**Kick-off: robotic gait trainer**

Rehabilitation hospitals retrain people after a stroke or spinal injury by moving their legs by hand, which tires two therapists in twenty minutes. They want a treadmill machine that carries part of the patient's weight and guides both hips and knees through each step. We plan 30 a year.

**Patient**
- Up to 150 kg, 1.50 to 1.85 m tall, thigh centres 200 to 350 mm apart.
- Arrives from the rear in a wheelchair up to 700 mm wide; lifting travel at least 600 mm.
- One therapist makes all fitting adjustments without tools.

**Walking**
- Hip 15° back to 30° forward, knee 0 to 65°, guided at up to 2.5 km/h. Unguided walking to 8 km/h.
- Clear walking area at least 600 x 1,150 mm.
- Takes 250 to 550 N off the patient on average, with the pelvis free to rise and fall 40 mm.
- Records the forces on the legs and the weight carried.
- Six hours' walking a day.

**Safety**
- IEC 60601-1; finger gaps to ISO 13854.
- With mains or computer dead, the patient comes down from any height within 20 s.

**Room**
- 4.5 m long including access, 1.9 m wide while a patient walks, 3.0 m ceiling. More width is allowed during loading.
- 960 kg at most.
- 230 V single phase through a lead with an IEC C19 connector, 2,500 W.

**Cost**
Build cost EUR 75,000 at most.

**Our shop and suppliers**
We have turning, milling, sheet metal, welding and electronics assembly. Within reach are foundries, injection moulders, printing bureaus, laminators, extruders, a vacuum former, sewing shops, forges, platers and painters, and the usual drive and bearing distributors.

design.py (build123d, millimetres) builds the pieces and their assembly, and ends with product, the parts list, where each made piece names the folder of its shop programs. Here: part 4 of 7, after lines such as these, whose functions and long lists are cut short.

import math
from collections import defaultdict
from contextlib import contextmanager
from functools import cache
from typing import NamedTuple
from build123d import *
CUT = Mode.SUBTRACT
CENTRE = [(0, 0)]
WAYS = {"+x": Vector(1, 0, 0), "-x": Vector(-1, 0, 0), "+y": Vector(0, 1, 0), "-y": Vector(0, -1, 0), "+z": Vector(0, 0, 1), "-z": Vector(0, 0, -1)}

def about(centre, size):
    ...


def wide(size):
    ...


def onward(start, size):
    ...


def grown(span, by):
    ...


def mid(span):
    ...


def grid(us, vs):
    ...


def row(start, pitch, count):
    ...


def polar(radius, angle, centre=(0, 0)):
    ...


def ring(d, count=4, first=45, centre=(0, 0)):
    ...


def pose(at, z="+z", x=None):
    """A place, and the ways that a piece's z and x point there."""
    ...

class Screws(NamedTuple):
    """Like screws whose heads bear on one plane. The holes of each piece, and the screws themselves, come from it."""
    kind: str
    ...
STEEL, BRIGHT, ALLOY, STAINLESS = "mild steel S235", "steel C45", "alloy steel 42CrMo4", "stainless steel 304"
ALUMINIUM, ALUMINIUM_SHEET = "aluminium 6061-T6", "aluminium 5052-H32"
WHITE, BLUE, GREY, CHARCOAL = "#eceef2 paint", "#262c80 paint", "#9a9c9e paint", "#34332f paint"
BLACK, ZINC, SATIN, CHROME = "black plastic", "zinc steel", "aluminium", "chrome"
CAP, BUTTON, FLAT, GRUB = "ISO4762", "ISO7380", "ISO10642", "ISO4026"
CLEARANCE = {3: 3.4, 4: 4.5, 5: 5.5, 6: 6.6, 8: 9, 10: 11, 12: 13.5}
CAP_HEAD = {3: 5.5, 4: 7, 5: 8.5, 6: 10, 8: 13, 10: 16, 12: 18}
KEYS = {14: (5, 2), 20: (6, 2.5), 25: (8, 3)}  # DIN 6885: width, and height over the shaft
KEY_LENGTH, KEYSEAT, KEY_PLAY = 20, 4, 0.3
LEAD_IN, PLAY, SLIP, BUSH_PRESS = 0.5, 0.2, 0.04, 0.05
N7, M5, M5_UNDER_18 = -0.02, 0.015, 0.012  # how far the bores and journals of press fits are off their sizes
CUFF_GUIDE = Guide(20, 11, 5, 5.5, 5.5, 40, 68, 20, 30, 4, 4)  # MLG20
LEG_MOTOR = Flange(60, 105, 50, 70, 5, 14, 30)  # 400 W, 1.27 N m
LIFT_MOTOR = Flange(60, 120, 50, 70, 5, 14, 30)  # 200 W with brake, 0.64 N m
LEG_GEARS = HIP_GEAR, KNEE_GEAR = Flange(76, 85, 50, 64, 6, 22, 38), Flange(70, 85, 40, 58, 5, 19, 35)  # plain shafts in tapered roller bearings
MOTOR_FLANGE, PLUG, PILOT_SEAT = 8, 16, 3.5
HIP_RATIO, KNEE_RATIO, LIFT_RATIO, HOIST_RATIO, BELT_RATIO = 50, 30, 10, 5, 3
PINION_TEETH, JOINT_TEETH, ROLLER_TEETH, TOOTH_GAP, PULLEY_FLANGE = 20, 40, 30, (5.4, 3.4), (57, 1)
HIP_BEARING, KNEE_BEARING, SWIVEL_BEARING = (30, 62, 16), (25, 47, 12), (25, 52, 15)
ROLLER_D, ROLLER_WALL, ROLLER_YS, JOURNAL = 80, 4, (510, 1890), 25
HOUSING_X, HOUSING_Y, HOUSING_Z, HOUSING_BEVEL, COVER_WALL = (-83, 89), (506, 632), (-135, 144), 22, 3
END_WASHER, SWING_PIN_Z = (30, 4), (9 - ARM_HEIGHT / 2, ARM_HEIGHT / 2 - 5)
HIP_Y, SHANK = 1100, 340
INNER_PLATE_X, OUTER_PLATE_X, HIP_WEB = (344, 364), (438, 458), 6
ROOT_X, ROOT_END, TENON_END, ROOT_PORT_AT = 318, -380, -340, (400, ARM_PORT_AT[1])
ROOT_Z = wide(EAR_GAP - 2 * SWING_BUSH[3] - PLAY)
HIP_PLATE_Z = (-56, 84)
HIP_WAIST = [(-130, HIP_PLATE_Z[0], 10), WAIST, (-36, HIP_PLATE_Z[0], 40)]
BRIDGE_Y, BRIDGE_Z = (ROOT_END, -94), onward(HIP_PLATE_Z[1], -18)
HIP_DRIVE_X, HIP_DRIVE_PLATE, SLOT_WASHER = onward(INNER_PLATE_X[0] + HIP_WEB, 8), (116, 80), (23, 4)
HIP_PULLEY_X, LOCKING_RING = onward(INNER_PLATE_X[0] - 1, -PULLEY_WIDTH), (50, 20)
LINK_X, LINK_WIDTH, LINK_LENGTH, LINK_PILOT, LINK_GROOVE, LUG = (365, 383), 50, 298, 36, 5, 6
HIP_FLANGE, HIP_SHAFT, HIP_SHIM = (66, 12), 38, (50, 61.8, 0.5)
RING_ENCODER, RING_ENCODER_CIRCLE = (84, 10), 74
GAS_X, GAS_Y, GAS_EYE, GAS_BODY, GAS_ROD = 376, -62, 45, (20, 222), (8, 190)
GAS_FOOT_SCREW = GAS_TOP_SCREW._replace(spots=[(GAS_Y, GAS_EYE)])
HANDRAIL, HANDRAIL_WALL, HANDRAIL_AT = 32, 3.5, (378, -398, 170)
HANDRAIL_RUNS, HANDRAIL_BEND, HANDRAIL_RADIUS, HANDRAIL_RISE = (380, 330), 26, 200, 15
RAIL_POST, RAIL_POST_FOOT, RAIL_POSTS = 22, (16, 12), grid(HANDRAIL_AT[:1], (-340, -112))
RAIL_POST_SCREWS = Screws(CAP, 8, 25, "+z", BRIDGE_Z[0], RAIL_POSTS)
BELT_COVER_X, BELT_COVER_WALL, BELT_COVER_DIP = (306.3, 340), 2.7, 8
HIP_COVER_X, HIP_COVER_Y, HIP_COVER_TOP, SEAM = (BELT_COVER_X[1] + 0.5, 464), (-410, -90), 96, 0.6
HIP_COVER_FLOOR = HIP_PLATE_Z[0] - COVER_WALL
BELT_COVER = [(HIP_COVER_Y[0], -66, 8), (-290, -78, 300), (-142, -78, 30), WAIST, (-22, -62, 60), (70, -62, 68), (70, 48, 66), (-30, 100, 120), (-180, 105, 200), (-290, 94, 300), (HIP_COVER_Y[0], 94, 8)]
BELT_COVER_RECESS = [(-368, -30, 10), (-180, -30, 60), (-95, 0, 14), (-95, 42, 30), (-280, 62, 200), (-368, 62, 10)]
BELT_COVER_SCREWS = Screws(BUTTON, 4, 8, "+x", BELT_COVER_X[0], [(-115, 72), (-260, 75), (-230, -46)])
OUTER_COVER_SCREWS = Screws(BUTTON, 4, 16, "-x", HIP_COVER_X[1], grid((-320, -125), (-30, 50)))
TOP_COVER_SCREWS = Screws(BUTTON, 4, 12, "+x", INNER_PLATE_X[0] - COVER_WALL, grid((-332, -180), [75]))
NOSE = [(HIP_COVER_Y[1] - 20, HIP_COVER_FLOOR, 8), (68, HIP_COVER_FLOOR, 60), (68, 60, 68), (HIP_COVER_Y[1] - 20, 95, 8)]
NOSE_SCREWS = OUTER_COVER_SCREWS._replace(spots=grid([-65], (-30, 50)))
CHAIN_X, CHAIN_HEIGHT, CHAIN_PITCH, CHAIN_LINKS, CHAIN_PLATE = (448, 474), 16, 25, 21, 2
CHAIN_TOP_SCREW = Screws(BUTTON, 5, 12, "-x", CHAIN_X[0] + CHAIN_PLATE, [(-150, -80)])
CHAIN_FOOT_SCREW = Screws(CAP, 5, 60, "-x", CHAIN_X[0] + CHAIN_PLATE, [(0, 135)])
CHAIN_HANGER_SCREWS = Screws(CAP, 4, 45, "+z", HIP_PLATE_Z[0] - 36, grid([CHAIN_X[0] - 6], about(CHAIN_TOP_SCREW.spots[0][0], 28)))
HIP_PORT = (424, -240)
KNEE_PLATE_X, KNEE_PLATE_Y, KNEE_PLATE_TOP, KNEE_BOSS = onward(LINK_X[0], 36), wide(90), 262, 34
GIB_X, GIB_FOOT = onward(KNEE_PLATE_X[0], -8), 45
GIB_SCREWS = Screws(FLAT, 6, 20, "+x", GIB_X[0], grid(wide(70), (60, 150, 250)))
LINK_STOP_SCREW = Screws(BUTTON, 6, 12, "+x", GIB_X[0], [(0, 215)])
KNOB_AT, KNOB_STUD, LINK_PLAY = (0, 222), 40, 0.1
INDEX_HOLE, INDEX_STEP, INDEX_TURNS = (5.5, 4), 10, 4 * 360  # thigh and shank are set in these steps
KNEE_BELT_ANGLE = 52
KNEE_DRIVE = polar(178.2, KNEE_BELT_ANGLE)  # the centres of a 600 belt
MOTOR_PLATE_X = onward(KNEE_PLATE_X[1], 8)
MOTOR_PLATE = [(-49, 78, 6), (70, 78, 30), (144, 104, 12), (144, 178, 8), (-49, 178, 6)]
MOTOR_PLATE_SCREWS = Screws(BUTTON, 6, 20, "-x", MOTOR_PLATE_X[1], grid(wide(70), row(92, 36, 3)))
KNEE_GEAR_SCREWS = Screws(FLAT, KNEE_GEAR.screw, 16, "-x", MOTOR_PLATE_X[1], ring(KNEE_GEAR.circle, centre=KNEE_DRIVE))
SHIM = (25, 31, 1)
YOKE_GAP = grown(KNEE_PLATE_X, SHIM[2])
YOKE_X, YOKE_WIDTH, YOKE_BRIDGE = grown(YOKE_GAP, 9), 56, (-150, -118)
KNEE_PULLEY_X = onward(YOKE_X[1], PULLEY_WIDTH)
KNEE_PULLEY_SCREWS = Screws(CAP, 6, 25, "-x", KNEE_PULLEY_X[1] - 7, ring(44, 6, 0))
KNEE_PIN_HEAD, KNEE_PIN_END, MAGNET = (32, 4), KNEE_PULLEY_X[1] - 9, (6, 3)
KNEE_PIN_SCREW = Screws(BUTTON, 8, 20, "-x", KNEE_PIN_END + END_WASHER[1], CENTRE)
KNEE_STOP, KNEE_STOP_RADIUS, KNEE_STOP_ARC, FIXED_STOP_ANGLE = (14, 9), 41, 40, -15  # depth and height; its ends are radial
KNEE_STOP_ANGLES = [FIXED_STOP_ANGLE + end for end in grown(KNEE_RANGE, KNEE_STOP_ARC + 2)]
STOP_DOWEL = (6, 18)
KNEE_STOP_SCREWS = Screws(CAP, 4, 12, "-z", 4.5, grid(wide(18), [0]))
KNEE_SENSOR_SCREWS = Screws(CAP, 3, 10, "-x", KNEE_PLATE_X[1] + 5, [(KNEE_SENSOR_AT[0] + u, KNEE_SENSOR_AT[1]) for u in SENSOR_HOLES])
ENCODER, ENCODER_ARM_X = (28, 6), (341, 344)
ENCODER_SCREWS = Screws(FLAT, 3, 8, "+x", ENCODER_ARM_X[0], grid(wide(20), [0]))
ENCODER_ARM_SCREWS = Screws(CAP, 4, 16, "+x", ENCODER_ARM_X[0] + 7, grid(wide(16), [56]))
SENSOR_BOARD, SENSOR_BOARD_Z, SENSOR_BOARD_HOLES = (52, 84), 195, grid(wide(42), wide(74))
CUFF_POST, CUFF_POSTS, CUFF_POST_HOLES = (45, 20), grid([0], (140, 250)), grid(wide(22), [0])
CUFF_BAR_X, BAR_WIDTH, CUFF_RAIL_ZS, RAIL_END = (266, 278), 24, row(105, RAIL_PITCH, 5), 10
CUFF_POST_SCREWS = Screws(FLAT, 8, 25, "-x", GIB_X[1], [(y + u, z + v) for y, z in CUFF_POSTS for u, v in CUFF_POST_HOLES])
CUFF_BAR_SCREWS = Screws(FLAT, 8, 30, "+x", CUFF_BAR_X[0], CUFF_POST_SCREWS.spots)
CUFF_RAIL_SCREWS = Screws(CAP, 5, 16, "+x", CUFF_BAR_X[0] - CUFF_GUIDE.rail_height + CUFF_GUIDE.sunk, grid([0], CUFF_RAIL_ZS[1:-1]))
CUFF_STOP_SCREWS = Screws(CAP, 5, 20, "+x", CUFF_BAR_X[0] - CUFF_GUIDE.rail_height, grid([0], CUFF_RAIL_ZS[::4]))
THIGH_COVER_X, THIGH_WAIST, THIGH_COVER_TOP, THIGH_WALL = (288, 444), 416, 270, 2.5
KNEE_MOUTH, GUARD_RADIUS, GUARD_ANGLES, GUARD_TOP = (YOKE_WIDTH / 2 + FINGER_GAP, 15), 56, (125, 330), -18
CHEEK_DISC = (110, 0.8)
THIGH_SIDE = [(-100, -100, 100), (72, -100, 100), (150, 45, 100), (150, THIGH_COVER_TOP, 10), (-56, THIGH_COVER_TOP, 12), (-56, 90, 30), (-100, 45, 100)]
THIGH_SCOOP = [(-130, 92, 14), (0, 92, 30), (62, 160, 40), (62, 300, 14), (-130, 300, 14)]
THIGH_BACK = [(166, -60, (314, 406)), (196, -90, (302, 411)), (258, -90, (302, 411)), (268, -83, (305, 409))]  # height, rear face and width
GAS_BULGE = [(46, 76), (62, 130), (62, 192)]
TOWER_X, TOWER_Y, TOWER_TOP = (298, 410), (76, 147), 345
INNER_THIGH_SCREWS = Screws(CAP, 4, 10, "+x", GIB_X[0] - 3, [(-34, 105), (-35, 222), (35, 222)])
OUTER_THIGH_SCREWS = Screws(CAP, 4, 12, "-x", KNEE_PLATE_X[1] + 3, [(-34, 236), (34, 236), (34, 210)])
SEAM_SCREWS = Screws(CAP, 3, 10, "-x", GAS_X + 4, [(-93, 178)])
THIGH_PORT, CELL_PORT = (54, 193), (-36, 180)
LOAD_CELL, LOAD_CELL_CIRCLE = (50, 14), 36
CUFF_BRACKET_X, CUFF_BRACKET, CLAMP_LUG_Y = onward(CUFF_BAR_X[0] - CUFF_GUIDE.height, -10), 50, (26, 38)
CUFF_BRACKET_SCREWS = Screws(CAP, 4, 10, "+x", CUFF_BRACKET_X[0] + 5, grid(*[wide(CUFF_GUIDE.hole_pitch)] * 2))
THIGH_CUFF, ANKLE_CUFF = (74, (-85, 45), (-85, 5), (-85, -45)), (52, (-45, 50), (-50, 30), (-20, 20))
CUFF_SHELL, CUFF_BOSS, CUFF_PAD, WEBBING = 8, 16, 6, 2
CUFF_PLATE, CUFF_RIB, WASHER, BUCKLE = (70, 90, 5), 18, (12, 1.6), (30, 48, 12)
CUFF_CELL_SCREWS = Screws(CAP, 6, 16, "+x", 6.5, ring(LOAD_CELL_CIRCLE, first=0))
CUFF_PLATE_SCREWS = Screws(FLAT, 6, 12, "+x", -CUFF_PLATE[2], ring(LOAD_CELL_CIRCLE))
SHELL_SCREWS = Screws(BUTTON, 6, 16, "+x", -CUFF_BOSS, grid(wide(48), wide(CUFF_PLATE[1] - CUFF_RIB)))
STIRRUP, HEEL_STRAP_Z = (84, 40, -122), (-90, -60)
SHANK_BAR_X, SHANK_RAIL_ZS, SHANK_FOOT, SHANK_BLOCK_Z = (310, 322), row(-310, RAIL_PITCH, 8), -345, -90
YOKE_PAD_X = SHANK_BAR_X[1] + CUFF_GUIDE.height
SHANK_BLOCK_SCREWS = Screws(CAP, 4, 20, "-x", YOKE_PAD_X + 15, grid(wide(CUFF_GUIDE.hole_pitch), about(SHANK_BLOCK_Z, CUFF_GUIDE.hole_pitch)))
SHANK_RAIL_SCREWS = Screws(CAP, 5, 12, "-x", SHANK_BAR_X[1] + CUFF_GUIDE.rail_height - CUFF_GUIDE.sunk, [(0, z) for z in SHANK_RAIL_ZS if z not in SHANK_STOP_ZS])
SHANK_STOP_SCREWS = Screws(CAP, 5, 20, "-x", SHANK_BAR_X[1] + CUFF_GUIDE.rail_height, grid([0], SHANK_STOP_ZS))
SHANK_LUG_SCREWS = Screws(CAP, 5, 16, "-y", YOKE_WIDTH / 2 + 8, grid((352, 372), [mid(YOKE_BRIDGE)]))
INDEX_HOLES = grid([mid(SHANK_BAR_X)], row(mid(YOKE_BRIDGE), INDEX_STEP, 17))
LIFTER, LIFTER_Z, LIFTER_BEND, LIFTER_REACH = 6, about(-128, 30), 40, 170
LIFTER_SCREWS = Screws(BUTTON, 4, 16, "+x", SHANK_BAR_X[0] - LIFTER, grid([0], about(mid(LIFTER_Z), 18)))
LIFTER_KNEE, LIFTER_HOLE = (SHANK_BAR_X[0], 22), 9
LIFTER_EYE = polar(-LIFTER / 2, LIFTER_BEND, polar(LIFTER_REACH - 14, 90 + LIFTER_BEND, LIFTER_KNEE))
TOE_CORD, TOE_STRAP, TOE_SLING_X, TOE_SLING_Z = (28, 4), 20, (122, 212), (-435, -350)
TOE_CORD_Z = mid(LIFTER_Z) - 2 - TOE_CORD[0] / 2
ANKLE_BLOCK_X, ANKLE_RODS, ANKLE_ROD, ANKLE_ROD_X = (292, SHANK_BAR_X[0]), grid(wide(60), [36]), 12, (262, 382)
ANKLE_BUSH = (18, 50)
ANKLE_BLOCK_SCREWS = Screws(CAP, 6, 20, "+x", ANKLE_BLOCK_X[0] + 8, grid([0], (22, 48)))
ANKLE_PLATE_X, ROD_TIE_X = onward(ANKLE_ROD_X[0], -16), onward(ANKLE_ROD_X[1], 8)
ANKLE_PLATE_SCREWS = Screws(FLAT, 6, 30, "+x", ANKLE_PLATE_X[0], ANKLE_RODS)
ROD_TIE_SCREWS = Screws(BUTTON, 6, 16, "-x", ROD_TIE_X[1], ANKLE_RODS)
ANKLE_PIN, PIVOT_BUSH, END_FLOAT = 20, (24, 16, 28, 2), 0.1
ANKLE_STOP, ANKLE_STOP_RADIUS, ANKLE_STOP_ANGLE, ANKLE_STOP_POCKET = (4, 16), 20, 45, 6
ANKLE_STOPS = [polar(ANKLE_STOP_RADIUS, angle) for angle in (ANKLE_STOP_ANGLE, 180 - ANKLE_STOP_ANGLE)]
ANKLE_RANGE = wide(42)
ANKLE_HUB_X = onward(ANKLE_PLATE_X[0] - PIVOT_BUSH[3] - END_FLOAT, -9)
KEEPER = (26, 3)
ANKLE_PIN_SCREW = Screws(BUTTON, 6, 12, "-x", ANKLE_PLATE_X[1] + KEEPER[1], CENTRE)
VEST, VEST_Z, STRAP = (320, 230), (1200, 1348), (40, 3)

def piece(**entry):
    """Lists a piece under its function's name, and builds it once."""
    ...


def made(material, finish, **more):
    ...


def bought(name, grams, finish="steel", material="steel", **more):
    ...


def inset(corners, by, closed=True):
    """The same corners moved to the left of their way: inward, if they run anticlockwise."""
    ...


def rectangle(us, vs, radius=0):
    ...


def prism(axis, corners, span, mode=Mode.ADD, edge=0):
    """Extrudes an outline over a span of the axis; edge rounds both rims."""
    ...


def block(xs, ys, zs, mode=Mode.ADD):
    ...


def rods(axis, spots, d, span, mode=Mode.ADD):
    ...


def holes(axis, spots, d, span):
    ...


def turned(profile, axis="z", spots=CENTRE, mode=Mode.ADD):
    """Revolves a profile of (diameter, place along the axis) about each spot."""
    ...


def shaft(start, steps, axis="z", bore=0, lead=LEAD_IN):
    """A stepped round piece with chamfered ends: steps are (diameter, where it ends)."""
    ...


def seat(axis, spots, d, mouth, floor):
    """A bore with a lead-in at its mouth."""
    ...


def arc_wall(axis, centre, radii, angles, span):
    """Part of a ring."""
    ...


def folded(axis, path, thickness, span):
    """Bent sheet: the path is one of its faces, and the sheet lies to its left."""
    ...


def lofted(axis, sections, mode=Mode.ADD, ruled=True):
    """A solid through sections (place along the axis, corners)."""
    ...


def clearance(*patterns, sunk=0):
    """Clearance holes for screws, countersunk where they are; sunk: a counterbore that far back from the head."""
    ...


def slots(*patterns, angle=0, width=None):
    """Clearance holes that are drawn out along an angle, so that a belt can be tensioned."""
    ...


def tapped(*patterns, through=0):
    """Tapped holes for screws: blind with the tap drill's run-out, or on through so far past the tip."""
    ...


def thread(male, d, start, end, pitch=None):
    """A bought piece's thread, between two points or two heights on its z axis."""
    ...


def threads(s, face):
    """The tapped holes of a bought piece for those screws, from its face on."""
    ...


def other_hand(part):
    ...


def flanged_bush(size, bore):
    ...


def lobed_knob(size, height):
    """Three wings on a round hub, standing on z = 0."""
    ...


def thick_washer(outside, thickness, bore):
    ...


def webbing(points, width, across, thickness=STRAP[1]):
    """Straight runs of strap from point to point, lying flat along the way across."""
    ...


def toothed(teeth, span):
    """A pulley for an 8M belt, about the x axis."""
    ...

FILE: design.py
@made("aluminium 7075-T6", "#5c5b58 aluminium")
def make_hip_pulley():
    """Its web centres it on the shaft; the locking ring in its bore carries the torque."""
    with BuildPart() as p:
        toothed(JOINT_TEETH, HIP_PULLEY_X)
        seat("x", CENTRE, JOURNAL + SLIP, *HIP_PULLEY_X[::-1])
        seat("x", CENTRE, LOCKING_RING[0], *onward(HIP_PULLEY_X[0], LOCKING_RING[1]))
    return p.part


@bought("keyless locking assembly 25x50x20 with slit clamp rings, 380 N m", 240)
def make_locking_ring():
    outside, width = LOCKING_RING
    with BuildPart() as p:
        shaft(0, [LOCKING_RING], bore=JOURNAL)
        block(wide(1.5), (0, outside), (0, width), CUT)
        rods("z", ring(mid((JOURNAL, outside)), 8, 22.5), CAP_HEAD[6], (-6, 0))
    return p.part


@bought("hardened washer DIN 6340 for M8", 11, "blackened steel")
def make_slot_washer():
    return thick_washer(*SLOT_WASHER, 8.4)


@bought("shim ring 50x62x0.5", 4)
def make_hip_shim():
    """It is chosen to preload the two hip bearings."""
    with BuildPart() as p:
        turned(rectangle(HIP_SHIM[:2], (0, HIP_SHIM[2])))
    return p.part


HIP_ENCODER = "absolute ring encoder, 38 mm bore, 19 bit, 5 V"


@bought(HIP_ENCODER, 70, BLACK, "aluminium")
def make_hip_encoder():
    with BuildPart() as p:
        shaft(0, [RING_ENCODER], bore=56)
        holes("z", ring(RING_ENCODER_CIRCLE), CLEARANCE[3], (0, RING_ENCODER[1]))
    return p.part


@bought(HIP_ENCODER, 50)
def make_hip_encoder_ring():
    with BuildPart() as p:
        shaft(1, [(55, RING_ENCODER[1])], bore=HIP_SHAFT)
    return p.part


def handrail_path():
    """Forward, then in toward the patient's hands and a little up."""
    lean = Vector(-math.cos(math.radians(HANDRAIL_RISE)), 0, math.sin(math.radians(HANDRAIL_RISE)))
    with BuildLine(Plane((0, 0, 0), WAYS["+y"], WAYS["+y"].cross(lean))) as path:
        straight = Line((0, 0), (HANDRAIL_RUNS[0], 0))
        bend = JernArc(straight @ 1, straight % 1, HANDRAIL_RADIUS, HANDRAIL_BEND)
        Line(bend @ 1, bend @ 1 + bend % 1 * HANDRAIL_RUNS[1])
    return path.wire()


@made(STAINLESS, CHROME)
def make_right_handrail():
    with BuildPart() as p:
        with BuildSketch(Plane.XZ):
            Circle(HANDRAIL / 2)
            Circle(HANDRAIL / 2 - HANDRAIL_WALL, mode=CUT)
        sweep(path=handrail_path())
        holes("z", [(0, y - HANDRAIL_AT[1]) for _, y in RAIL_POSTS], RAIL_POST, (-HANDRAIL, 0))
    return p.part


@made(STAINLESS, CHROME)
def make_left_handrail():
    return other_hand(make_right_handrail())

@made(STAINLESS, CHROME)
def make_handrail_end():
    plug = HANDRAIL - 2 * HANDRAIL_WALL - PLAY
    with BuildPart() as p:
        turned([(0, -8), (plug - 1, -8), (plug, -7.5), (plug, 0), (HANDRAIL, 0), (HANDRAIL, 14, 13), (0, 14)])
    return p.part


@made(STAINLESS, CHROME)
def make_handrail_post():
    with BuildPart() as p:
        shaft(BRIDGE_Z[1] - RAIL_POST_FOOT[1] + 0.5, [(RAIL_POST_FOOT[0] - 0.1, BRIDGE_Z[1]), (RAIL_POST - PLAY, HANDRAIL_AT[2] - 3)])
        tapped(RAIL_POST_SCREWS._replace(spots=CENTRE))
    return p.part


def belt_cover_form(wall):
    """The lobed cover as a solid: its outside, or with a wall the room inside it."""
    face, rim = BELT_COVER_X
    with BuildPart() as p:
        lofted("x", [(face + wall, inset(BELT_COVER, wall + 2)), (rim, inset(BELT_COVER, wall))])
        fillet(p.edges().group_by(Axis.X)[0], 5.5 - wall)
        lofted("x", [(face + wall, inset(BELT_COVER_RECESS, -0.55 * wall)), (face + BELT_COVER_DIP + wall, inset(BELT_COVER_RECESS, 5 - 0.55 * wall))], CUT)
    return p.part


@made("ABS", "#262c80 plastic")
def make_right_belt_cover():
    with BuildPart() as p:
        add(belt_cover_form(0))
        add(belt_cover_form(BELT_COVER_WALL), mode=CUT)
        prism("x", rectangle((HIP_COVER_Y[0] - 20, ROOT_END + 2), grown(ROOT_Z, 2), 5), BELT_COVER_X, CUT)
        clearance(BELT_COVER_SCREWS)
    return p.part


@made("ABS", "#262c80 plastic")
def make_left_belt_cover():
    return other_hand(make_right_belt_cover())


def link_slot():
    """The covers' floor is open for the thigh link, and for the top of the thigh's housing."""
    block((LINK_X[0] - 2, GAS_X + 13), (-152, 80), (HIP_COVER_FLOOR - 1, -12), CUT)
    block((ROOT_X, THIGH_WAIST + 3), (HIP_WAIST[0][0], -20), about(HIP_COVER_FLOOR, 4 * COVER_WALL), CUT)


def hip_cover():
    """The box round the hip drive, before it is parted along the handrail's posts."""
    outer, top = HIP_COVER_X[1], HIP_COVER_TOP
    section = [(ROOT_X, HIP_COVER_FLOOR, 6), (outer, HIP_COVER_FLOOR, 6), (outer, top - 4, 6), (426, top - 4, 4), (418, top, 6), (ROOT_X, top, 6)]
    prism("y", section, (HIP_COVER_Y[0], 0), edge=3)
    prism("y", inset(section, COVER_WALL), (HIP_COVER_Y[0] + COVER_WALL, 0), CUT)
    block(HIP_COVER_X, HIP_COVER_Y, (HIP_COVER_FLOOR, top), Mode.INTERSECT)
    block((ROOT_X, OUTER_PLATE_X[1] + 1), onward(HIP_COVER_Y[0], 2 * COVER_WALL), grown(ROOT_Z, 1), CUT)
    holes("z", RAIL_POSTS, RAIL_POST + 6, (BRIDGE_Z[1], top))
    link_slot()


@made("PA12", BLUE)
def make_right_top_cover():
    with BuildPart() as p:
        hip_cover()
        block((ROOT_X, HANDRAIL_AT[0] - SEAM / 2), HIP_COVER_Y, (0, HIP_COVER_TOP), Mode.INTERSECT)
        for y, z in TOP_COVER_SCREWS.spots:
            block((TOP_COVER_SCREWS.heads, INNER_PLATE_X[0]), about(y, 24), (z - 8, HIP_COVER_TOP - 1))
        clearance(TOP_COVER_SCREWS)
    return p.part


@made("PA12", BLUE)
def make_left_top_cover():
    return other_hand(make_right_top_cover())


@made("PA12", BLUE)
def make_right_outer_cover():
    floor = onward(HIP_COVER_FLOOR, COVER_WALL)
    with BuildPart() as p:
        hip_cover()
        block((ROOT_X, HANDRAIL_AT[0] + SEAM / 2), HIP_COVER_Y, (0, HIP_COVER_TOP), CUT)
        rods("x", OUTER_COVER_SCREWS.spots, 14, (OUTER_PLATE_X[1], HIP_COVER_X[1] - 1))
        block(grown(onward(CHAIN_X[0], -12), 1), about(CHAIN_TOP_SCREW.spots[0][0], 42), floor, CUT)
        prism("z", rectangle(about(HIP_PORT[0], 44), about(HIP_PORT[1], 64), 12), floor, CUT)
        clearance(OUTER_COVER_SCREWS)
    return p.part


@made("PA12", BLUE)
def make_left_outer_cover():
    return other_hand(make_right_outer_cover())


@made("PA12", BLUE)
def make_right_nose_cover():
    with BuildPart() as p:
        prism("x", NOSE, (ROOT_X, HIP_COVER_X[1]), edge=6)
        prism("x", inset(NOSE, COVER_WALL), (ROOT_X, HIP_COVER_X[1] - COVER_WALL), CUT, edge=3)
        block(HIP_COVER_X, (HIP_COVER_Y[1] + SEAM, 100), wide(240), Mode.INTERSECT)
        rods("x", NOSE_SCREWS.spots, 14, (OUTER_PLATE_X[1], HIP_COVER_X[1] - 1))
        link_slot()
        clearance(NOSE_SCREWS)
    return p.part


@made("PA12", BLUE)
def make_left_nose_cover():
    return other_hand(make_right_nose_cover())


# ---------------------------------------------------------------- Cable chain

@made(ALUMINIUM, SATIN)
def make_chain_hanger():
    with BuildPart() as p:
        block(onward(CHAIN_X[0], -12), about(CHAIN_TOP_SCREW.spots[0][0], 40), (CHAIN_HANGER_SCREWS.heads, HIP_PLATE_Z[0]))
        clearance(CHAIN_HANGER_SCREWS)
        tapped(CHAIN_TOP_SCREW, through=2)
    return p.part


@made(ALUMINIUM, SATIN)
def make_chain_post():
    with BuildPart() as p:
        shaft(0, [(16, CHAIN_X[0] - MOTOR_PLATE_X[1])], bore=CLEARANCE[5])
    return p.part


CHAIN = "cable chain 26x16, pitch 25, with end brackets"
CHAIN_WIDTH = CHAIN_X[1] - CHAIN_X[0]


def chain_plates(xs, width, pivot, pin):
    """Two side plates, with a hole or a pin on each at the pivot."""
    for side in (1, -1):
        plate = onward(side * width / 2, -side * CHAIN_PLATE)
        prism("z", rectangle(xs, wide(CHAIN_HEIGHT), CHAIN_HEIGHT / 2), plate)
        if pin:
            rods("z", [(pivot, 0)], 5, onward(side * CHAIN_WIDTH / 2, -side * 3))
        else:
            holes("z", [(pivot, 0)], 5 + PLAY, plate)


def chain_link(tongue, fork, bracket=None):
    """A frame for the cables, between a tongue at x = 0 and a fork one pitch on; an end bracket has a screw hole instead."""
    half, inside = CHAIN_HEIGHT / 2, CHAIN_WIDTH - 2 * CHAIN_PLATE - PLAY
    with BuildPart() as p:
        block(about(CHAIN_PITCH / 2, 7), wide(CHAIN_HEIGHT), wide(CHAIN_WIDTH))
        block(about(CHAIN_PITCH / 2, 7), wide(CHAIN_HEIGHT - 4), wide(inside - 2 * CHAIN_PLATE), CUT)
        if tongue:
            chain_plates((-half, CHAIN_PITCH - half - 1), inside, 0, True)
        if fork:
            chain_plates((half + 1, CHAIN_PITCH + half), CHAIN_WIDTH, CHAIN_PITCH, False)
        if bracket is not None:
            plate = onward(-CHAIN_WIDTH / 2, CHAIN_PLATE)
            prism("z", rectangle(about(bracket, 22), wide(CHAIN_HEIGHT), 2), plate)
            holes("z", [(bracket, 0)], CLEARANCE[5], plate)
    return p.part


@bought(CHAIN, 5, BLACK, "PA6")
def make_chain_link():
    return chain_link(True, True)


@bought(CHAIN, 5, BLACK, "PA6")
def make_chain_head():
    return chain_link(False, True, 0)


@bought(CHAIN, 5, BLACK, "PA6")
def make_chain_tail():
    return chain_link(True, False, CHAIN_PITCH)


# ---------------------------------------------------------------- Thigh and knee

def knee_stop_holes(angle, way, face):
    """The two tapped holes and the dowel's seat for a stop block on that face; way leads into it."""
    into = 1 if way == "+x" else -1
    middle = polar(KNEE_STOP_RADIUS, 90 + angle)
    tapped(KNEE_STOP_SCREWS._replace(way=way, heads=face - into * KNEE_STOP_SCREWS.heads, spots=[polar(u, angle, middle) for u, _ in KNEE_STOP_SCREWS.spots]))
    seat("x", [middle], STOP_DOWEL[0] + N7, face, face + into * (STOP_DOWEL[1] - KNEE_STOP[1] + 1))


@made(ALUMINIUM, SATIN)
def make_right_knee_plate():
    (back, front), (inner, outer) = KNEE_PLATE_Y, KNEE_PLATE_X
    with BuildPart() as p:
        prism("x", [(-KNEE_BOSS, -KNEE_BOSS, KNEE_BOSS), (KNEE_BOSS, -KNEE_BOSS, KNEE_BOSS), (front, 30, 40), (front, KNEE_PLATE_TOP, 5), (back, KNEE_PLATE_TOP, 5), (back, 30, 40)], KNEE_PLATE_X)
        prism("x", [(back + 6, 20), (back + 6, 80), (back, 80), (back, GAS_EYE + 10, 9), (GAS_Y - 10, GAS_EYE + 10, 9), (GAS_Y - 10, GAS_EYE - 10, 9), (back + 4, 6)], onward(inner, LUG))
        prism("x", rectangle(wide(LINK_WIDTH + LINK_PLAY), (38, KNEE_PLATE_TOP + 20), 7), (inner, LINK_X[1] + PLAY), CUT)
        holes("x", CENTRE, KNEE_BEARING[1] - 6, KNEE_PLATE_X)
        for mouth, floor in zip(KNEE_PLATE_X, grown(KNEE_PLATE_X, -KNEE_BEARING[2])):
            seat("x", CENTRE, KNEE_BEARING[1] + N7, mouth, floor)
        holes("x", [KNOB_AT], 8, KNEE_PLATE_X)
        tapped(GIB_SCREWS, MOTOR_PLATE_SCREWS, KNEE_SENSOR_SCREWS, CHAIN_FOOT_SCREW, OUTER_THIGH_SCREWS, GAS_FOOT_SCREW)
        knee_stop_holes(FIXED_STOP_ANGLE, "-x", outer)
    return p.part


@made(ALUMINIUM, SATIN)
def make_left_knee_plate():
    return other_hand(make_right_knee_plate())


@made(STAINLESS, "stainless steel")
def make_right_gib_plate():
    """Closes the channel in which the thigh link slides."""
    with BuildPart() as p:
        prism("x", rectangle(KNEE_PLATE_Y, (GIB_FOOT, KNEE_PLATE_TOP), 5), GIB_X)
        prism("x", rectangle(wide(36), (72, 120), 10), GIB_X, CUT)
        clearance(GIB_SCREWS, CUFF_POST_SCREWS)
        tapped(LINK_STOP_SCREW, ENCODER_ARM_SCREWS, INNER_THIGH_SCREWS, through=4)
        holes("x", [(u, SENSOR_BOARD_Z + v) for u, v in SENSOR_BOARD_HOLES], 3, GIB_X)
    return p.part


@made(STAINLESS, "stainless steel")
def make_left_gib_plate():
    return other_hand(make_right_gib_plate())


@made(ALUMINIUM, SATIN)
def make_right_knee_motor_plate():
    with BuildPart() as p:
        prism("x", MOTOR_PLATE, MOTOR_PLATE_X)
        holes("x", [KNEE_DRIVE], KNEE_GEAR.pilot + 0.5, MOTOR_PLATE_X)
        slots(MOTOR_PLATE_SCREWS, CHAIN_FOOT_SCREW, angle=KNEE_BELT_ANGLE, width=CLEARANCE[MOTOR_PLATE_SCREWS.d])
        clearance(KNEE_GEAR_SCREWS)
    return p.part


@made(ALUMINIUM, SATIN)
def make_left_knee_motor_plate():
    return other_hand(make_right_knee_motor_plate())


@bought("three-lobed knob 40, M8 stud with dog point", 35, BLACK, threads=[thread(True, 8, 0, 1 - KNOB_STUD)])
def make_thigh_knob():
    """Its point is drawn tight on the floor of a hole in the thigh link."""
    with BuildPart() as p:
        lobed_knob(42, 23)
        shaft(-KNOB_STUD - INDEX_HOLE[1], [(INDEX_HOLE[0] - PLAY, 1 - KNOB_STUD), (8, 1)])
    return p.part


@bought("knurled thumb screw M5x25", 9, BLACK, threads=[thread(True, 5, 0, 25)])
def make_thumb_screw():
    with BuildPart() as p:
        shaft(0, [(5, 25), (10, 30), (22, 38)])
        holes("z", ring(23, 12, 0), 3, (30, 38))
    return p.part


GAS_SPRING = "gas spring 8/20, stroke 150, 150 N pulling, with eyes"


@bought(GAS_SPRING, 190, "black paint")
def make_gas_spring():
    with BuildPart() as p:
        shaft(-GAS_BODY[1], [(GAS_BODY[0], -20), (9, -5)])
        rods("x", CENTRE, 16, wide(10))
        holes("x", CENTRE, 6.1, wide(10))
        holes("z", CENTRE, GAS_ROD[0] + 0.1, (-GAS_BODY[1], -30))
    return p.part


@bought(GAS_SPRING, 70, CHROME)
def make_gas_spring_rod():
    with BuildPart() as p:
        shaft(5, [GAS_ROD])
        rods("x", CENTRE, 16, wide(10))
        holes("x", CENTRE, 6.1, wide(10))
    return p.part


@bought("rubber grommet 21x26x36", 6, "black rubber", "rubber")
def make_grommet():
    with BuildPart() as p:
        turned([(21, -6.5), (32, -6.5), (32, -4.5), (26, -4.5), (26, 0), (36, 0), (34, 4, 2), (21, 4)])
    return p.part


@made(ALUMINIUM, "#b4b3ae aluminium")
def make_right_knee_yoke():
    half, foot = YOKE_WIDTH / 2, YOKE_BRIDGE[0]
    with BuildPart() as p:
        prism("x", [(-half, foot), (half, foot), (half, half, half), (-half, half, half)], YOKE_X)
        block((YOKE_PAD_X, YOKE_X[0]), wide(YOKE_WIDTH), (foot, SHANK_BLOCK_Z + CUFF_GUIDE.length / 2))
        prism("y", rectangle(YOKE_GAP, (YOKE_BRIDGE[1], 2 * half), 7), wide(YOKE_WIDTH), CUT)
        for mouth in YOKE_X:
            seat("x", CENTRE, KNEE_BEARING[0] + N7, mouth, mid(YOKE_X))
        clearance(SHANK_BLOCK_SCREWS, sunk=10)
        holes("x", SHANK_BLOCK_SCREWS.spots, 9, (YOKE_GAP[1], YOKE_X[1]))  # for the key
        tapped(KNEE_PULLEY_SCREWS, SHANK_LUG_SCREWS)
    return p.part


@made(ALUMINIUM, "#b4b3ae aluminium")
def make_left_knee_yoke():
    return other_hand(make_right_knee_yoke())


@made("stainless steel 303", "stainless steel")
def make_knee_pin():
    face = YOKE_X[0] - KNEE_PIN_HEAD[1]
    with BuildPart() as p:
        shaft(face, [(KNEE_PIN_HEAD[0], YOKE_X[0]), (KNEE_BEARING[0] + M5, KNEE_PIN_END - 0.5)], "x")
        holes("x", CENTRE, MAGNET[0] + 0.1, onward(face, MAGNET[1]))
        tapped(KNEE_PIN_SCREW)
    return p.part


@made(BRIGHT, "blackened steel")
def make_knee_spacer():
    with BuildPart() as p:
        shaft(0, [(SHIM[1], KNEE_PLATE_X[1] - KNEE_PLATE_X[0] - 2 * KNEE_BEARING[2])], bore=KNEE_BEARING[0] + 0.5)
    return p.part


@made(BRIGHT, "blackened steel")
def make_end_washer():
    return thick_washer(*END_WASHER, CLEARANCE[KNEE_PIN_SCREW.d])


@bought("shim ring 25x31x1", 2)
def make_shim():
    with BuildPart() as p:
        turned(rectangle((SHIM[0] + 0.1, SHIM[1]), (0, SHIM[2])))
    return p.part


@made("aluminium 7075-T6", "#5c5b58 aluminium")
def make_knee_pulley():
    """It is tapped for the stop blocks of either leg."""
    with BuildPart() as p:
        toothed(JOINT_TEETH, KNEE_PULLEY_X)
        seat("x", CENTRE, KNEE_BEARING[0] + SLIP, *KNEE_PULLEY_X)
        holes("x", CENTRE, END_WASHER[0] + 1, (KNEE_PIN_END, KNEE_PULLEY_X[1]))
        clearance(KNEE_PULLEY_SCREWS, sunk=7)
        for side, angle in grid((1, -1), KNEE_STOP_ANGLES):
            knee_stop_holes(side * angle, "+x", KNEE_PULLEY_X[0])
    return p.part


@made(BRIGHT, "blackened steel")
def make_knee_stop():
    """The blocks meet flat on their ends, and the dowel takes the blow; +y points away from the knee's axis."""
    end = [((KNEE_STOP_RADIUS + v) * math.tan(math.radians(KNEE_STOP_ARC / 2)), v, 2) for v in wide(KNEE_STOP[0])]
    with BuildPart() as p:
        prism("z", end + [(-u, v, r) for u, v, r in end[::-1]], (0, KNEE_STOP[1]))
        seat("z", CENTRE, STOP_DOWEL[0], 0, KNEE_STOP[1])
        clearance(KNEE_STOP_SCREWS, sunk=5)
    return p.part


@made(ALUMINIUM, SATIN)
def make_encoder_arm():
    with BuildPart() as p:
        prism("x", [(-16, -16, 16), (16, -16, 16), (16, 64, 3), (-16, 64, 3)], (ENCODER_ARM_X[0], GIB_X[0]))
        block((ENCODER_ARM_X[1], GIB_X[0]), wide(40), (-20, 48), CUT)
        clearance(ENCODER_SCREWS)
        clearance(ENCODER_ARM_SCREWS, sunk=7)
    return p.part


@bought("on-axis magnetic encoder, 14 bit absolute, 5 V", 12, BLACK, "aluminium", threads=[thread(False, 3, (u, 0, 0), (u, 0, ENCODER[1])) for u, _ in ENCODER_SCREWS.spots])
def make_knee_encoder():
    with BuildPart() as p:
        shaft(0, [ENCODER])
        holes("z", ENCODER_SCREWS.spots, 3, (0, ENCODER[1]))
    return p.part


@piece(bought="MAGNET 6x3")
def make_encoder_magnet():
    with BuildPart() as p:
        rods("z", CENTRE, MAGNET[0], (0, MAGNET[1]))
    return p.part


@cache
def thigh_form(wall):
    """The white housing as a solid: its outside, or with a wall the room inside it."""
    def back(y, xs):
        return inset([(xs[0], -30, 4), (xs[0] + 4, y + 14, 8), (xs[0] + 50, y, 20), (xs[1] - 24, y, 20), (xs[1] - 2, y + 14, 8), (xs[1], -30, 4)], wall)

    (foot, foot_z), (belly, belly_z), (neck, neck_z) = GAS_BULGE
    with BuildPart() as p:
        prism("x", inset(THIGH_SIDE, wall), grown(THIGH_COVER_X, -wall), edge=7 - wall)
        prism("x", inset(THIGH_SCOOP, -wall), onward(THIGH_WAIST - wall, 60), CUT, edge=10 + wall)
        lofted("z", [(z + lift * wall, back(y, xs)) for (z, y, xs), lift in zip(THIGH_BACK, (1, 0.5, -0.5, -1))])
        turned([(0, foot_z + wall), (foot - 2 * wall, foot_z + wall, 4), (belly - 2 * wall, belly_z, 60), (neck - 2 * wall, neck_z, 20), (0, neck_z)], spots=[(GAS_X + 1, GAS_Y + 5)])
        prism("z", inset(rectangle(about(GAS_X, 40), (-90, -48), 6), wall), (48 - wall, 86 - wall))
    return p.part


def thigh_cover(xs):
    """That part of the housing's shell which lies in a span of x. The shank swings in a mouth between its two cheeks."""
    roof = about(THIGH_COVER_TOP, 20)
    add(thigh_form(0))
    prism("x", rectangle((-98, -80), about(SEAM_SCREWS.spots[0][1], 16), 3), about(GAS_X, 18))
    with BuildPart() as room:
        add(thigh_form(THIGH_WALL))
        block(THIGH_COVER_X, onward(KNEE_MOUTH[0], THIGH_WALL), (-120, GUARD_TOP), CUT)  # a wall between the mouth and the belt
    add(room.part, mode=CUT)
    block(grown(THIGH_COVER_X, -6), (-160, KNEE_MOUTH[0]), (-120, KNEE_MOUTH[1]), CUT)
    holes("z", [(GAS_X, GAS_Y)], 26, roof)
    prism("z", rectangle(grown(LINK_X, 2), wide(LINK_WIDTH + 4), 2), roof, CUT)
    prism("z", inset(rectangle(TOWER_X, TOWER_Y, 8), THIGH_WALL), roof, CUT)
    block(xs, wide(400), wide(800), Mode.INTERSECT)


def cover_bosses(screws, span):
    rods("x", screws.spots, 13, span)
    clearance(screws, sunk=span[1] - span[0])


@made("PA12", WHITE)
def make_right_inner_thigh_cover():
    with BuildPart() as p:
        thigh_cover((THIGH_COVER_X[0], GAS_X - SEAM / 2))
        cover_bosses(INNER_THIGH_SCREWS, (THIGH_COVER_X[0] + 1, GIB_X[0]))
        holes("x", CENTRE, CHEEK_DISC[0], onward(THIGH_COVER_X[0], CHEEK_DISC[1]))
        for y, z in CUFF_POSTS:
            block(about(THIGH_COVER_X[0], 10), about(y, CUFF_POST[0] + 2), about(z, CUFF_POST[1] + 2), CUT)
        holes("x", [CELL_PORT], 7, about(THIGH_COVER_X[0], 10))
        holes("x", SEAM_SCREWS.spots, 4, onward(GAS_X, -10))
    return p.part


@made("PA12", WHITE)
def make_left_inner_thigh_cover():
    return other_hand(make_right_inner_thigh_cover())


@made("PA12", WHITE)
def make_right_outer_thigh_cover():
    waist = about(THIGH_WAIST, 12)
    with BuildPart() as p:
        thigh_cover((GAS_X + SEAM / 2, THIGH_COVER_X[1]))
        cover_bosses(OUTER_THIGH_SCREWS, (KNEE_PLATE_X[1], THIGH_WAIST - 1))
        arc_wall("x", (0, 0), onward(GUARD_RADIUS, THIGH_WALL), GUARD_ANGLES, (YOKE_X[1] + 1, THIGH_COVER_X[1] - 1))  # keeps fingers from the pulley
        holes("x", [KNOB_AT], 10, waist)
        holes("x", CHAIN_FOOT_SCREW.spots, 18, waist)
        prism("x", rectangle(about(THIGH_PORT[0], 10), about(THIGH_PORT[1], 24), 4), (waist[0], THIGH_COVER_X[1]), CUT)
        rods("x", SEAM_SCREWS.spots, 7, onward(GAS_X - SEAM / 2, 2))
        clearance(SEAM_SCREWS, sunk=6)
    return p.part


@made("PA12", WHITE)
def make_left_outer_thigh_cover():
    return other_hand(make_right_outer_thigh_cover())


@made("PA12", WHITE)
def make_motor_cap():
    """Stands over the knee motor. The two halves of the cover close over its hooks."""
    rim, under, neck = rectangle(TOWER_X, TOWER_Y, 8), THIGH_COVER_TOP - THIGH_WALL - SEAM / 2, about(THIGH_COVER_TOP, 40)
    with BuildPart() as hooks:
        prism("z", inset(rim, 1), onward(THIGH_COVER_TOP, 8))
        prism("z", inset(rim, THIGH_WALL + SEAM / 2), (under, THIGH_COVER_TOP))
        prism("z", rectangle(TOWER_X, grown(TOWER_Y, -9), 3), onward(under, -THIGH_WALL))
        prism("z", inset(rim, 2 * THIGH_WALL + SEAM / 2), neck, CUT)
        block(grown(TOWER_X, -9), TOWER_Y, neck, CUT)
    with BuildPart() as p:
        prism("z", rim, (THIGH_COVER_TOP - 20, TOWER_TOP), edge=7)
        prism("z", inset(rim, THIGH_WALL), (THIGH_COVER_TOP - 15, TOWER_TOP - THIGH_WALL), CUT, edge=7 - THIGH_WALL)
        block(TOWER_X, TOWER_Y, onward(THIGH_COVER_TOP, -20), CUT)
        add(hooks.part)
    return p.part


# ---------------------------------------------------------------- Cuffs, shank and ankle

@made(ALUMINIUM, SATIN)
def make_cuff_post():
    """Broad in the walking direction, with two screws at each end."""
    with BuildPart() as p:
        block((CUFF_BAR_X[1], GIB_X[0]), *map(wide, CUFF_POST))
        tapped(CUFF_POST_SCREWS._replace(spots=CUFF_POST_HOLES), CUFF_BAR_SCREWS._replace(spots=CUFF_POST_HOLES))
    return p.part


@made(ALUMINIUM, SATIN)
def make_cuff_bar():
    with BuildPart() as p:
        block(CUFF_BAR_X, wide(CUFF_POST[0]), grown(CUFF_RAIL_ZS[::4], RAIL_END))
        clearance(CUFF_BAR_SCREWS)
        tapped(CUFF_RAIL_SCREWS, CUFF_STOP_SCREWS, through=4)
    return p.part


@made(ALUMINIUM, SATIN)
def make_cuff_bracket():
    with BuildPart() as p:
        block(CUFF_BRACKET_X, (-CUFF_BRACKET / 2, CLAMP_LUG_Y[1]), wide(CUFF_BRACKET))
        block((CUFF_BRACKET_X[1], CUFF_BAR_X[1] + 3), CLAMP_LUG_Y, wide(CUFF_BRACKET))
        holes("y", [(mid(CUFF_BAR_X), 0)], 5, CLAMP_LUG_Y)
        clearance(CUFF_BRACKET_SCREWS, sunk=5)
        holes("x", CUFF_CELL_SCREWS.spots, CUFF_CELL_SCREWS.d, CUFF_BRACKET_X)
    return p.part


CELL_SCREWS = CUFF_PLATE_SCREWS._replace(way="+z")


@bought("two-axis shear force cell 50x14, 1.5 kN, 120 N m tilting, amplified, 5 V", 160, "stainless steel", threads=threads(CELL_SCREWS, 0))
def make_cuff_cell():
    """It measures square to its own axis: fore and aft, and along the limb."""
    with BuildPart() as p:
        shaft(0, [(LOAD_CELL[0], 5), (LOAD_CELL[0] - 2, 9), LOAD_CELL])
        tapped(CELL_SCREWS)
        clearance(CUFF_CELL_SCREWS._replace(way="+z"), sunk=CUFF_CELL_SCREWS.heads)
    return p.part


@made(STAINLESS, "stainless steel")
def make_cuff_plate():
    """Spreads the load cell's force over the shell."""
    width, height, thickness = CUFF_PLATE
    with BuildPart() as p:
        prism("x", rectangle(wide(width), wide(height), 6), (-thickness, 0))
        clearance(CUFF_PLATE_SCREWS)
        tapped(SHELL_SCREWS, through=2)
    return p.part


@piece(bought="ISO7089 M6")
def make_washer():
    with BuildPart() as p:
        turned(rectangle((6.4, WASHER[0]), (0, WASHER[1])))
    return p.part


@bought("cam buckle for 40 mm webbing, 2.5 kN", 35, "black paint", "aluminium")
def make_buckle():
    """One end of the strap is sewn round its bar, and its cam grips the other; x = 0 is the strap's inner face."""
    length, width, height = BUCKLE
    span = onward(-2 * WEBBING, height)
    with BuildPart() as p:
        prism("x", rectangle(wide(length), wide(width), 3), span)
        block(wide(2 * WEBBING), wide(length), wide(STRAP[0] + 1), CUT)
        for y in wide(length - 12):
            block((0, span[1]), about(y, 3), wide(STRAP[0] + 1), CUT)
    return p.part


def cuff_band(cuff, radii, angles, span):
    """Part of a ring about the limb; angle 0 points at the load cell."""
    arc_wall("z", (-cuff[0] - CUFF_BOSS, 0), radii, angles, span)


def cuff_shell(cuff):
    """Its wings bear on the front and the back of the limb. It stands on two ribs, and the strap runs all round it."""
    radius, (low, high), _, (_, wing) = cuff
    tip, face = 6 - radius - CUFF_BOSS, -CUFF_PLATE[2]
    with BuildPart() as p:
        cuff_band(cuff, onward(radius, CUFF_SHELL), wide(180), (low, high))
        prism("y", [(tip, low, 10), (0, low), (0, high), (-32, high, 10), (tip + 14, wing, 10), (tip, wing, 6)], wide(3 * radius), Mode.INTERSECT)
        for z in wide(CUFF_PLATE[1] - CUFF_RIB):
            prism("x", rectangle(wide(CUFF_PLATE[0]), about(z, CUFF_RIB - 1), 6), (-CUFF_BOSS - 6, face))
        holes("z", [(-radius - CUFF_BOSS, 0)], 2 * radius, (low, high))
        holes("x", SHELL_SCREWS.spots, WASHER[0] + 1, (-2 * CUFF_BOSS, SHELL_SCREWS.depth(WASHER[1])))
        clearance(SHELL_SCREWS)
    return p.part


def cuff_pad(cuff):
    """Neoprene foam, sold faced with jersey."""
    with BuildPart() as p:
        cuff_band(cuff, onward(cuff[0], -CUFF_PAD), (-255, 85), cuff[2])
    return p.part


def cuff_strap(cuff):
    """It closes on itself round limb and shell."""
    with BuildPart() as p:
        turned(rectangle(onward(2 * (cuff[0] + CUFF_SHELL), 2 * WEBBING), cuff[3]), spots=[(-cuff[0] - CUFF_BOSS, 0)])
    return p.part


@made("PA12", BLACK)
def make_thigh_shell():
    return cuff_shell(THIGH_CUFF)


@made("foam", "#1c2744 fabric")
def make_thigh_pad():
    return cuff_pad(THIGH_CUFF)


@made("fabric", "#17171a fabric")
def make_thigh_strap():
    return cuff_strap(THIGH_CUFF)


@made("PA12", BLACK)
def make_ankle_shell():
    return cuff_shell(ANKLE_CUFF)


@made("foam", "#17171a fabric")
def make_ankle_pad():
    return cuff_pad(ANKLE_CUFF)


@made("fabric", "#17171a fabric")
def make_ankle_strap():
    return cuff_strap(ANKLE_CUFF)


@made("fabric", "#1d2470 fabric")
def make_foot_strap():
    (inner, outer), sole = about(-ANKLE_CUFF[0] - CUFF_BOSS, STIRRUP[0]), STIRRUP[2]
    with BuildPart() as p:
        folded("y", [(inner, -10), (inner, sole, 24), (outer, sole, 24), (outer, -10)], WEBBING, wide(STIRRUP[1]))
    return p.part


@made("fabric", "#17171a fabric")
def make_heel_strap():
    with BuildPart() as p:
        cuff_band(ANKLE_CUFF, onward(STIRRUP[0] / 2 - WEBBING, -WEBBING), about(270, 230), HEEL_STRAP_Z)
    return p.part


@made(STAINLESS, "stainless steel")
def make_shank_bar():
    with BuildPart() as p:
        block(SHANK_BAR_X, wide(BAR_WIDTH), (SHANK_FOOT, SHANK_RAIL_ZS[-1] + RAIL_END))
        tapped(SHANK_RAIL_SCREWS, SHANK_STOP_SCREWS, LIFTER_SCREWS, through=8)
        holes("y", INDEX_HOLES, INDEX_HOLE[0], onward(BAR_WIDTH / 2, -INDEX_HOLE[1]))
        holes("x", [(y, z - SHANK) for y, z in ANKLE_BLOCK_SCREWS.spots], ANKLE_BLOCK_SCREWS.d, SHANK_BAR_X)
    return p.part


@made(STAINLESS, "stainless steel")
def make_shank_lug():
    span = (YOKE_WIDTH / 2, SHANK_LUG_SCREWS.heads)
    with BuildPart() as p:
        prism("y", rectangle((SHANK_BAR_X[0] - 2, 382), about(mid(YOKE_BRIDGE), 22), 4), span)
        holes("y", INDEX_HOLES[:1], 8, span)
        clearance(SHANK_LUG_SCREWS)
    return p.part


@bought("knurled thumb screw M8x28 with dog point", 22, BLACK, threads=[thread(True, 8, 1, 28)])
def make_index_screw():
    """Its point is drawn tight on the floor of a hole in the shank bar."""
    with BuildPart() as p:
        shaft(-INDEX_HOLE[1], [(INDEX_HOLE[0] - PLAY, 1), (8, 28), (12, 31), (22, 39)])
        holes("z", ring(23, 12, 0), 3, (31, 39))
    return p.part


@made(STAINLESS, "stainless steel")
def make_foot_lifter():
    """Reaches round to the front of the shin; the toe strap hooks into its end."""
    with BuildPart() as p:
        folded("z", [(LIFTER_KNEE[0], -BAR_WIDTH / 2), (*LIFTER_KNEE, 8 + LIFTER), polar(LIFTER_REACH, 90 + LIFTER_BEND, LIFTER_KNEE)], LIFTER, LIFTER_Z)
        fillet(p.edges().filter_by(lambda edge: math.isclose(edge.length, LIFTER)).sort_by(Axis.Y)[-2:], 12)
        with Locations(Pos(*LIFTER_EYE, mid(LIFTER_Z)) * Rot(0, 0, LIFTER_BEND) * Rot(0, 90, 0)):
            Cylinder(LIFTER_HOLE / 2, 2 * LIFTER, mode=CUT)
        clearance(LIFTER_SCREWS)
    return p.part


TOE_LIFT = "foot-lifter strap, elastic 0.5 N/mm, with adjuster, forefoot sling and cord loop"


@bought(TOE_LIFT, 2, "black rubber", "rubber")
def make_toe_cord():
    with BuildPart() as p:
        Torus(TOE_CORD[0] / 2, TOE_CORD[1] / 2, rotation=(90, 0, 0))
    return p.part

@bought(TOE_LIFT, 45, "#17171a fabric", "fabric")
def make_toe_strap():
    """Holds the forefoot up in the swing. It is shortened until it pulls with about 40 N."""
    x, eye, (inner, outer), (sole, fork) = LIFTER_EYE[0], TOE_CORD_Z - TOE_CORD[0] / 2 - 2, TOE_SLING_X, TOE_SLING_Z
    top = (mid(TOE_SLING_X), 0, fork)
    with BuildPart() as p:
        webbing([(x, 0, eye + 9), (x, 0, eye - 40), top], TOE_STRAP, "+y")
        webbing([(x, 0, eye - 20), (x, 0, eye - 36)], TOE_STRAP + 6, "+y", 8)  # adjuster
        webbing([top, (inner, 0, sole + 30), (inner + 10, 0, sole), (outer - 10, 0, sole), (outer, 0, sole + 30), top], STRAP[0], "+y")
        holes("x", [(0, eye)], LIFTER_HOLE, about(x, 10))
    return p.part


@made(ALUMINIUM, SATIN)
def make_ankle_block():
    with BuildPart() as p:
        prism("x", rectangle(wide(92), about(ANKLE_RODS[0][1], 44), 14), ANKLE_BLOCK_X)
        seat("x", ANKLE_RODS, ANKLE_BUSH[0], *ANKLE_BLOCK_X)
        clearance(ANKLE_BLOCK_SCREWS, sunk=8)
    return p.part


@made("brass C360", "brass")
def make_ankle_bush():
    with BuildPart() as p:
        shaft(0, [(ANKLE_BUSH[0] + BUSH_PRESS, ANKLE_BUSH[1])], bore=ANKLE_ROD)
    return p.part


@made("stainless steel 303", CHROME)
def make_ankle_rod():
    with BuildPart() as p:
        shaft(ANKLE_ROD_X[0], [(ANKLE_ROD - 0.06, ANKLE_ROD_X[1])], "x")
        tapped(ANKLE_PLATE_SCREWS._replace(spots=CENTRE), ROD_TIE_SCREWS._replace(spots=CENTRE))
    return p.part


@made(ALUMINIUM, SATIN)
def make_rod_tie():
    with BuildPart() as p:
        prism("x", rectangle(wide(82), about(ANKLE_RODS[0][1], 22), 11), ROD_TIE_X)
        clearance(ROD_TIE_SCREWS)
    return p.part


@made(ALUMINIUM, SATIN)
def make_ankle_plate():
    """The hub's two stop pins swing in its pockets."""
    half = polar(ANKLE_STOP_RADIUS, ANKLE_RANGE[1])[1] + ANKLE_STOP[0] / 2
    pocket = [(*polar(v, ANKLE_STOP_ANGLE + 90, polar(u, ANKLE_STOP_ANGLE)), r) for u, v, r in rectangle(about(ANKLE_STOP_RADIUS - 1, 8), wide(2 * half), 3)]
    with BuildPart() as p:
        prism("x", [(-18, -20, 14), (18, -20, 14), (43, 24, 12), (43, 49, 11), (-43, 49, 11), (-43, 24, 12)], ANKLE_PLATE_X)
        seat("x", CENTRE, PIVOT_BUSH[0], *ANKLE_PLATE_X)
        for side in (1, -1):
            prism("x", [(side * y, z, r) for y, z, r in pocket], onward(ANKLE_PLATE_X[0], ANKLE_STOP_POCKET), CUT)
        clearance(ANKLE_PLATE_SCREWS)
    return p.part


@made(ALLOY, CHROME)
def make_ankle_hub():
    with BuildPart() as p:
        shaft(ANKLE_HUB_X[0], [(LOAD_CELL[0], ANKLE_HUB_X[1]), (ANKLE_PIN - SLIP, ANKLE_PLATE_X[1])], "x")
        seat("x", ANKLE_STOPS, ANKLE_STOP[0] + N7, *ANKLE_HUB_X)
        holes("x", CUFF_CELL_SCREWS.spots, CUFF_CELL_SCREWS.d, ANKLE_HUB_X)
        tapped(ANKLE_PIN_SCREW)
    return p.part


@made("brass C360", "brass")
def make_keeper():
    return thick_washer(*KEEPER, CLEARANCE[ANKLE_PIN_SCREW.d])


@bought("flanged bronze bush 20x24x16", 22, "bronze", "sintered bronze")
def make_pivot_bush():
    return flanged_bush(PIVOT_BUSH, ANKLE_PIN)


# ---------------------------------------------------------------- Servo motors and gearheads: z = 0 is the flange, the shaft points up

def motor_screws(motor):
    return Screws(CAP, motor.screw, 20, "+z", -MOTOR_FLANGE, ring(motor.circle))


def motor_plug(motor):
    return Vector(0, (motor.size + PLUG) / 2, 16 - motor.length)


def motor_case(motor):
    """Flange, stator with relieved corners, encoder cap and the socket for one hybrid cable."""
    half, cut = motor.size / 2, (motor.circle / 2 - CAP_HEAD[motor.screw] / 2 - 1) * math.sqrt(2) - motor.size / 2
    stator = [polar(math.hypot(half, cut), a + side * math.degrees(math.atan2(cut, half))) for a in row(0, 90, 4) for side in (-1, 1)]
    with BuildPart() as p:
        prism("z", rectangle(wide(motor.size), wide(motor.size), 4), (-MOTOR_FLANGE, 0))
        prism("z", stator, (30 - motor.length, -MOTOR_FLANGE))
        prism("z", inset(stator, 1), (-motor.length, 30 - motor.length))
        block(wide(PLUG), (0, half + PLUG), about(motor_plug(motor).Z, PLUG))
        rods("z", CENTRE, motor.pilot - SLIP, (0, 3))
        holes("z", CENTRE, motor.shaft + 0.1, (20 - motor.length, 3))
        holes("z", CENTRE, half + 1, (39 - motor.length, -15))
        clearance(motor_screws(motor))
    return p.part


def motor_rotor(motor):
    with BuildPart() as p:
        shaft(21 - motor.length, [(motor.shaft, 40 - motor.length), (motor.size / 2, -16), (motor.shaft, motor.shaft_length)])
    return p.part


def motor_seat(gear):
    """Where the motor's flange lies on a gearhead: in line, or on the legs at a right angle."""
    return pose((-gear.length, 0, -gear.size / 2), "+x", "+z") if gear in LEG_GEARS else Pos(0, 0, -gear.length)


def gear_screws(gear):
    return Screws(CAP, gear.screw, 10, "-z", 0, ring(gear.circle))


def gear_threads(gear, motor):
    ends = [[(motor_seat(gear) * Pos(*at, z)).position for z in (0, 15)] for at in ring(motor.circle)]
    return threads(gear_screws(gear), 0) + [thread(False, motor.screw, *end) for end in ends]


def input_length(gear):
    return gear.length - (gear.shaft / 2 if gear in LEG_GEARS else 40) - PLAY


def gear_case(gear, motor):
    with BuildPart() as adapter:
        prism("z", rectangle(wide(motor.size), wide(motor.size), 4), (0, 22))
        rods("z", CENTRE, gear.size - 4, (22, gear.length - 20))
        holes("z", CENTRE, motor.pilot, (0, 4))
        holes("z", ring(motor.circle), motor.screw, (0, 15))
    with BuildPart() as p:
        if gear in LEG_GEARS:
            prism("z", rectangle(wide(gear.size), wide(gear.size), 5), (-gear.size, 0))
        else:
            rods("z", CENTRE, gear.size, (-45, 0))
        rods("z", CENTRE, gear.pilot - SLIP, (0, 3))
        with Locations(motor_seat(gear)):
            add(adapter.part)
            Cylinder(motor.shaft / 2 + 6.1, input_length(gear) + 0.5, align=(Align.CENTER, Align.CENTER, Align.MIN), mode=CUT)
        holes("z", CENTRE, gear.shaft + 0.1, (-41, 3))
        tapped(gear_screws(gear))
    return p.part


def gear_input(gear, motor):
    """The clamp hub that takes the motor's shaft."""
    with BuildPart() as p:
        shaft(5, [(motor.shaft + 12, input_length(gear))])
        holes("z", CENTRE, motor.shaft, (5, motor.shaft_length + 1))
        block(wide(1.5), (0, motor.shaft), (5, 20), CUT)
    return p.part


def gear_output(gear):
    """The output shaft: plain on the legs, else with a key that lies toward +y."""
    with BuildPart() as p:
        shaft(-40, [(gear.shaft, gear.shaft_length)])
        if gear not in LEG_GEARS:
            width, height = KEYS[gear.shaft]
            prism("y", rectangle(wide(width), onward(gear.shaft_length - 2, -KEY_LENGTH), width / 2), (0, gear.shaft / 2 + height))
    return p.part


LEG_SERVO = "servo motor 230 V 400 W, 1.27 N m, 3000 rpm, absolute encoder"
LIFT_SERVO = "servo motor 230 V 200 W, 0.64 N m, 3000 rpm, 24 V brake, absolute encoder"
HOIST_SERVO = "servo motor 230 V 1000 W, 3.2 N m, 3000 rpm, 24 V brake with screw release, absolute encoder, hexagon second shaft end"
BELT_SERVO = "servo motor 230 V 1500 W, 4.8 N m, 3000 rpm, encoder"
HIP_REDUCER = f"right-angle planetary gearbox, size 75, {HIP_RATIO}:1, 110 N m, 4.5 kN radial, plain shaft, with clamp hub"
KNEE_REDUCER = f"right-angle planetary gearbox, size 70, {KNEE_RATIO}:1, 65 N m, 3.2 kN radial, plain shaft, with clamp hub"
LIFT_REDUCER = f"planetary gearbox, size 60, {LIFT_RATIO}:1, with clamp hub"
HOIST_REDUCER = f"planetary gearbox, size 80, {HOIST_RATIO}:1, with clamp hub"
BELT_REDUCER = f"planetary gearbox, size 80, {BELT_RATIO}:1, with clamp hub"


@bought(LEG_SERVO, 1000, "black paint", "aluminium")
def make_leg_motor():
    return motor_case(LEG_MOTOR)


@bought(LEG_SERVO, 300)
def make_leg_rotor():
    return motor_rotor(LEG_MOTOR)


@bought(LIFT_SERVO, 1100, "black paint", "aluminium")
def make_lift_motor():
    return motor_case(LIFT_MOTOR)


@bought(LIFT_SERVO, 250)
def make_lift_rotor():
    return motor_rotor(LIFT_MOTOR)
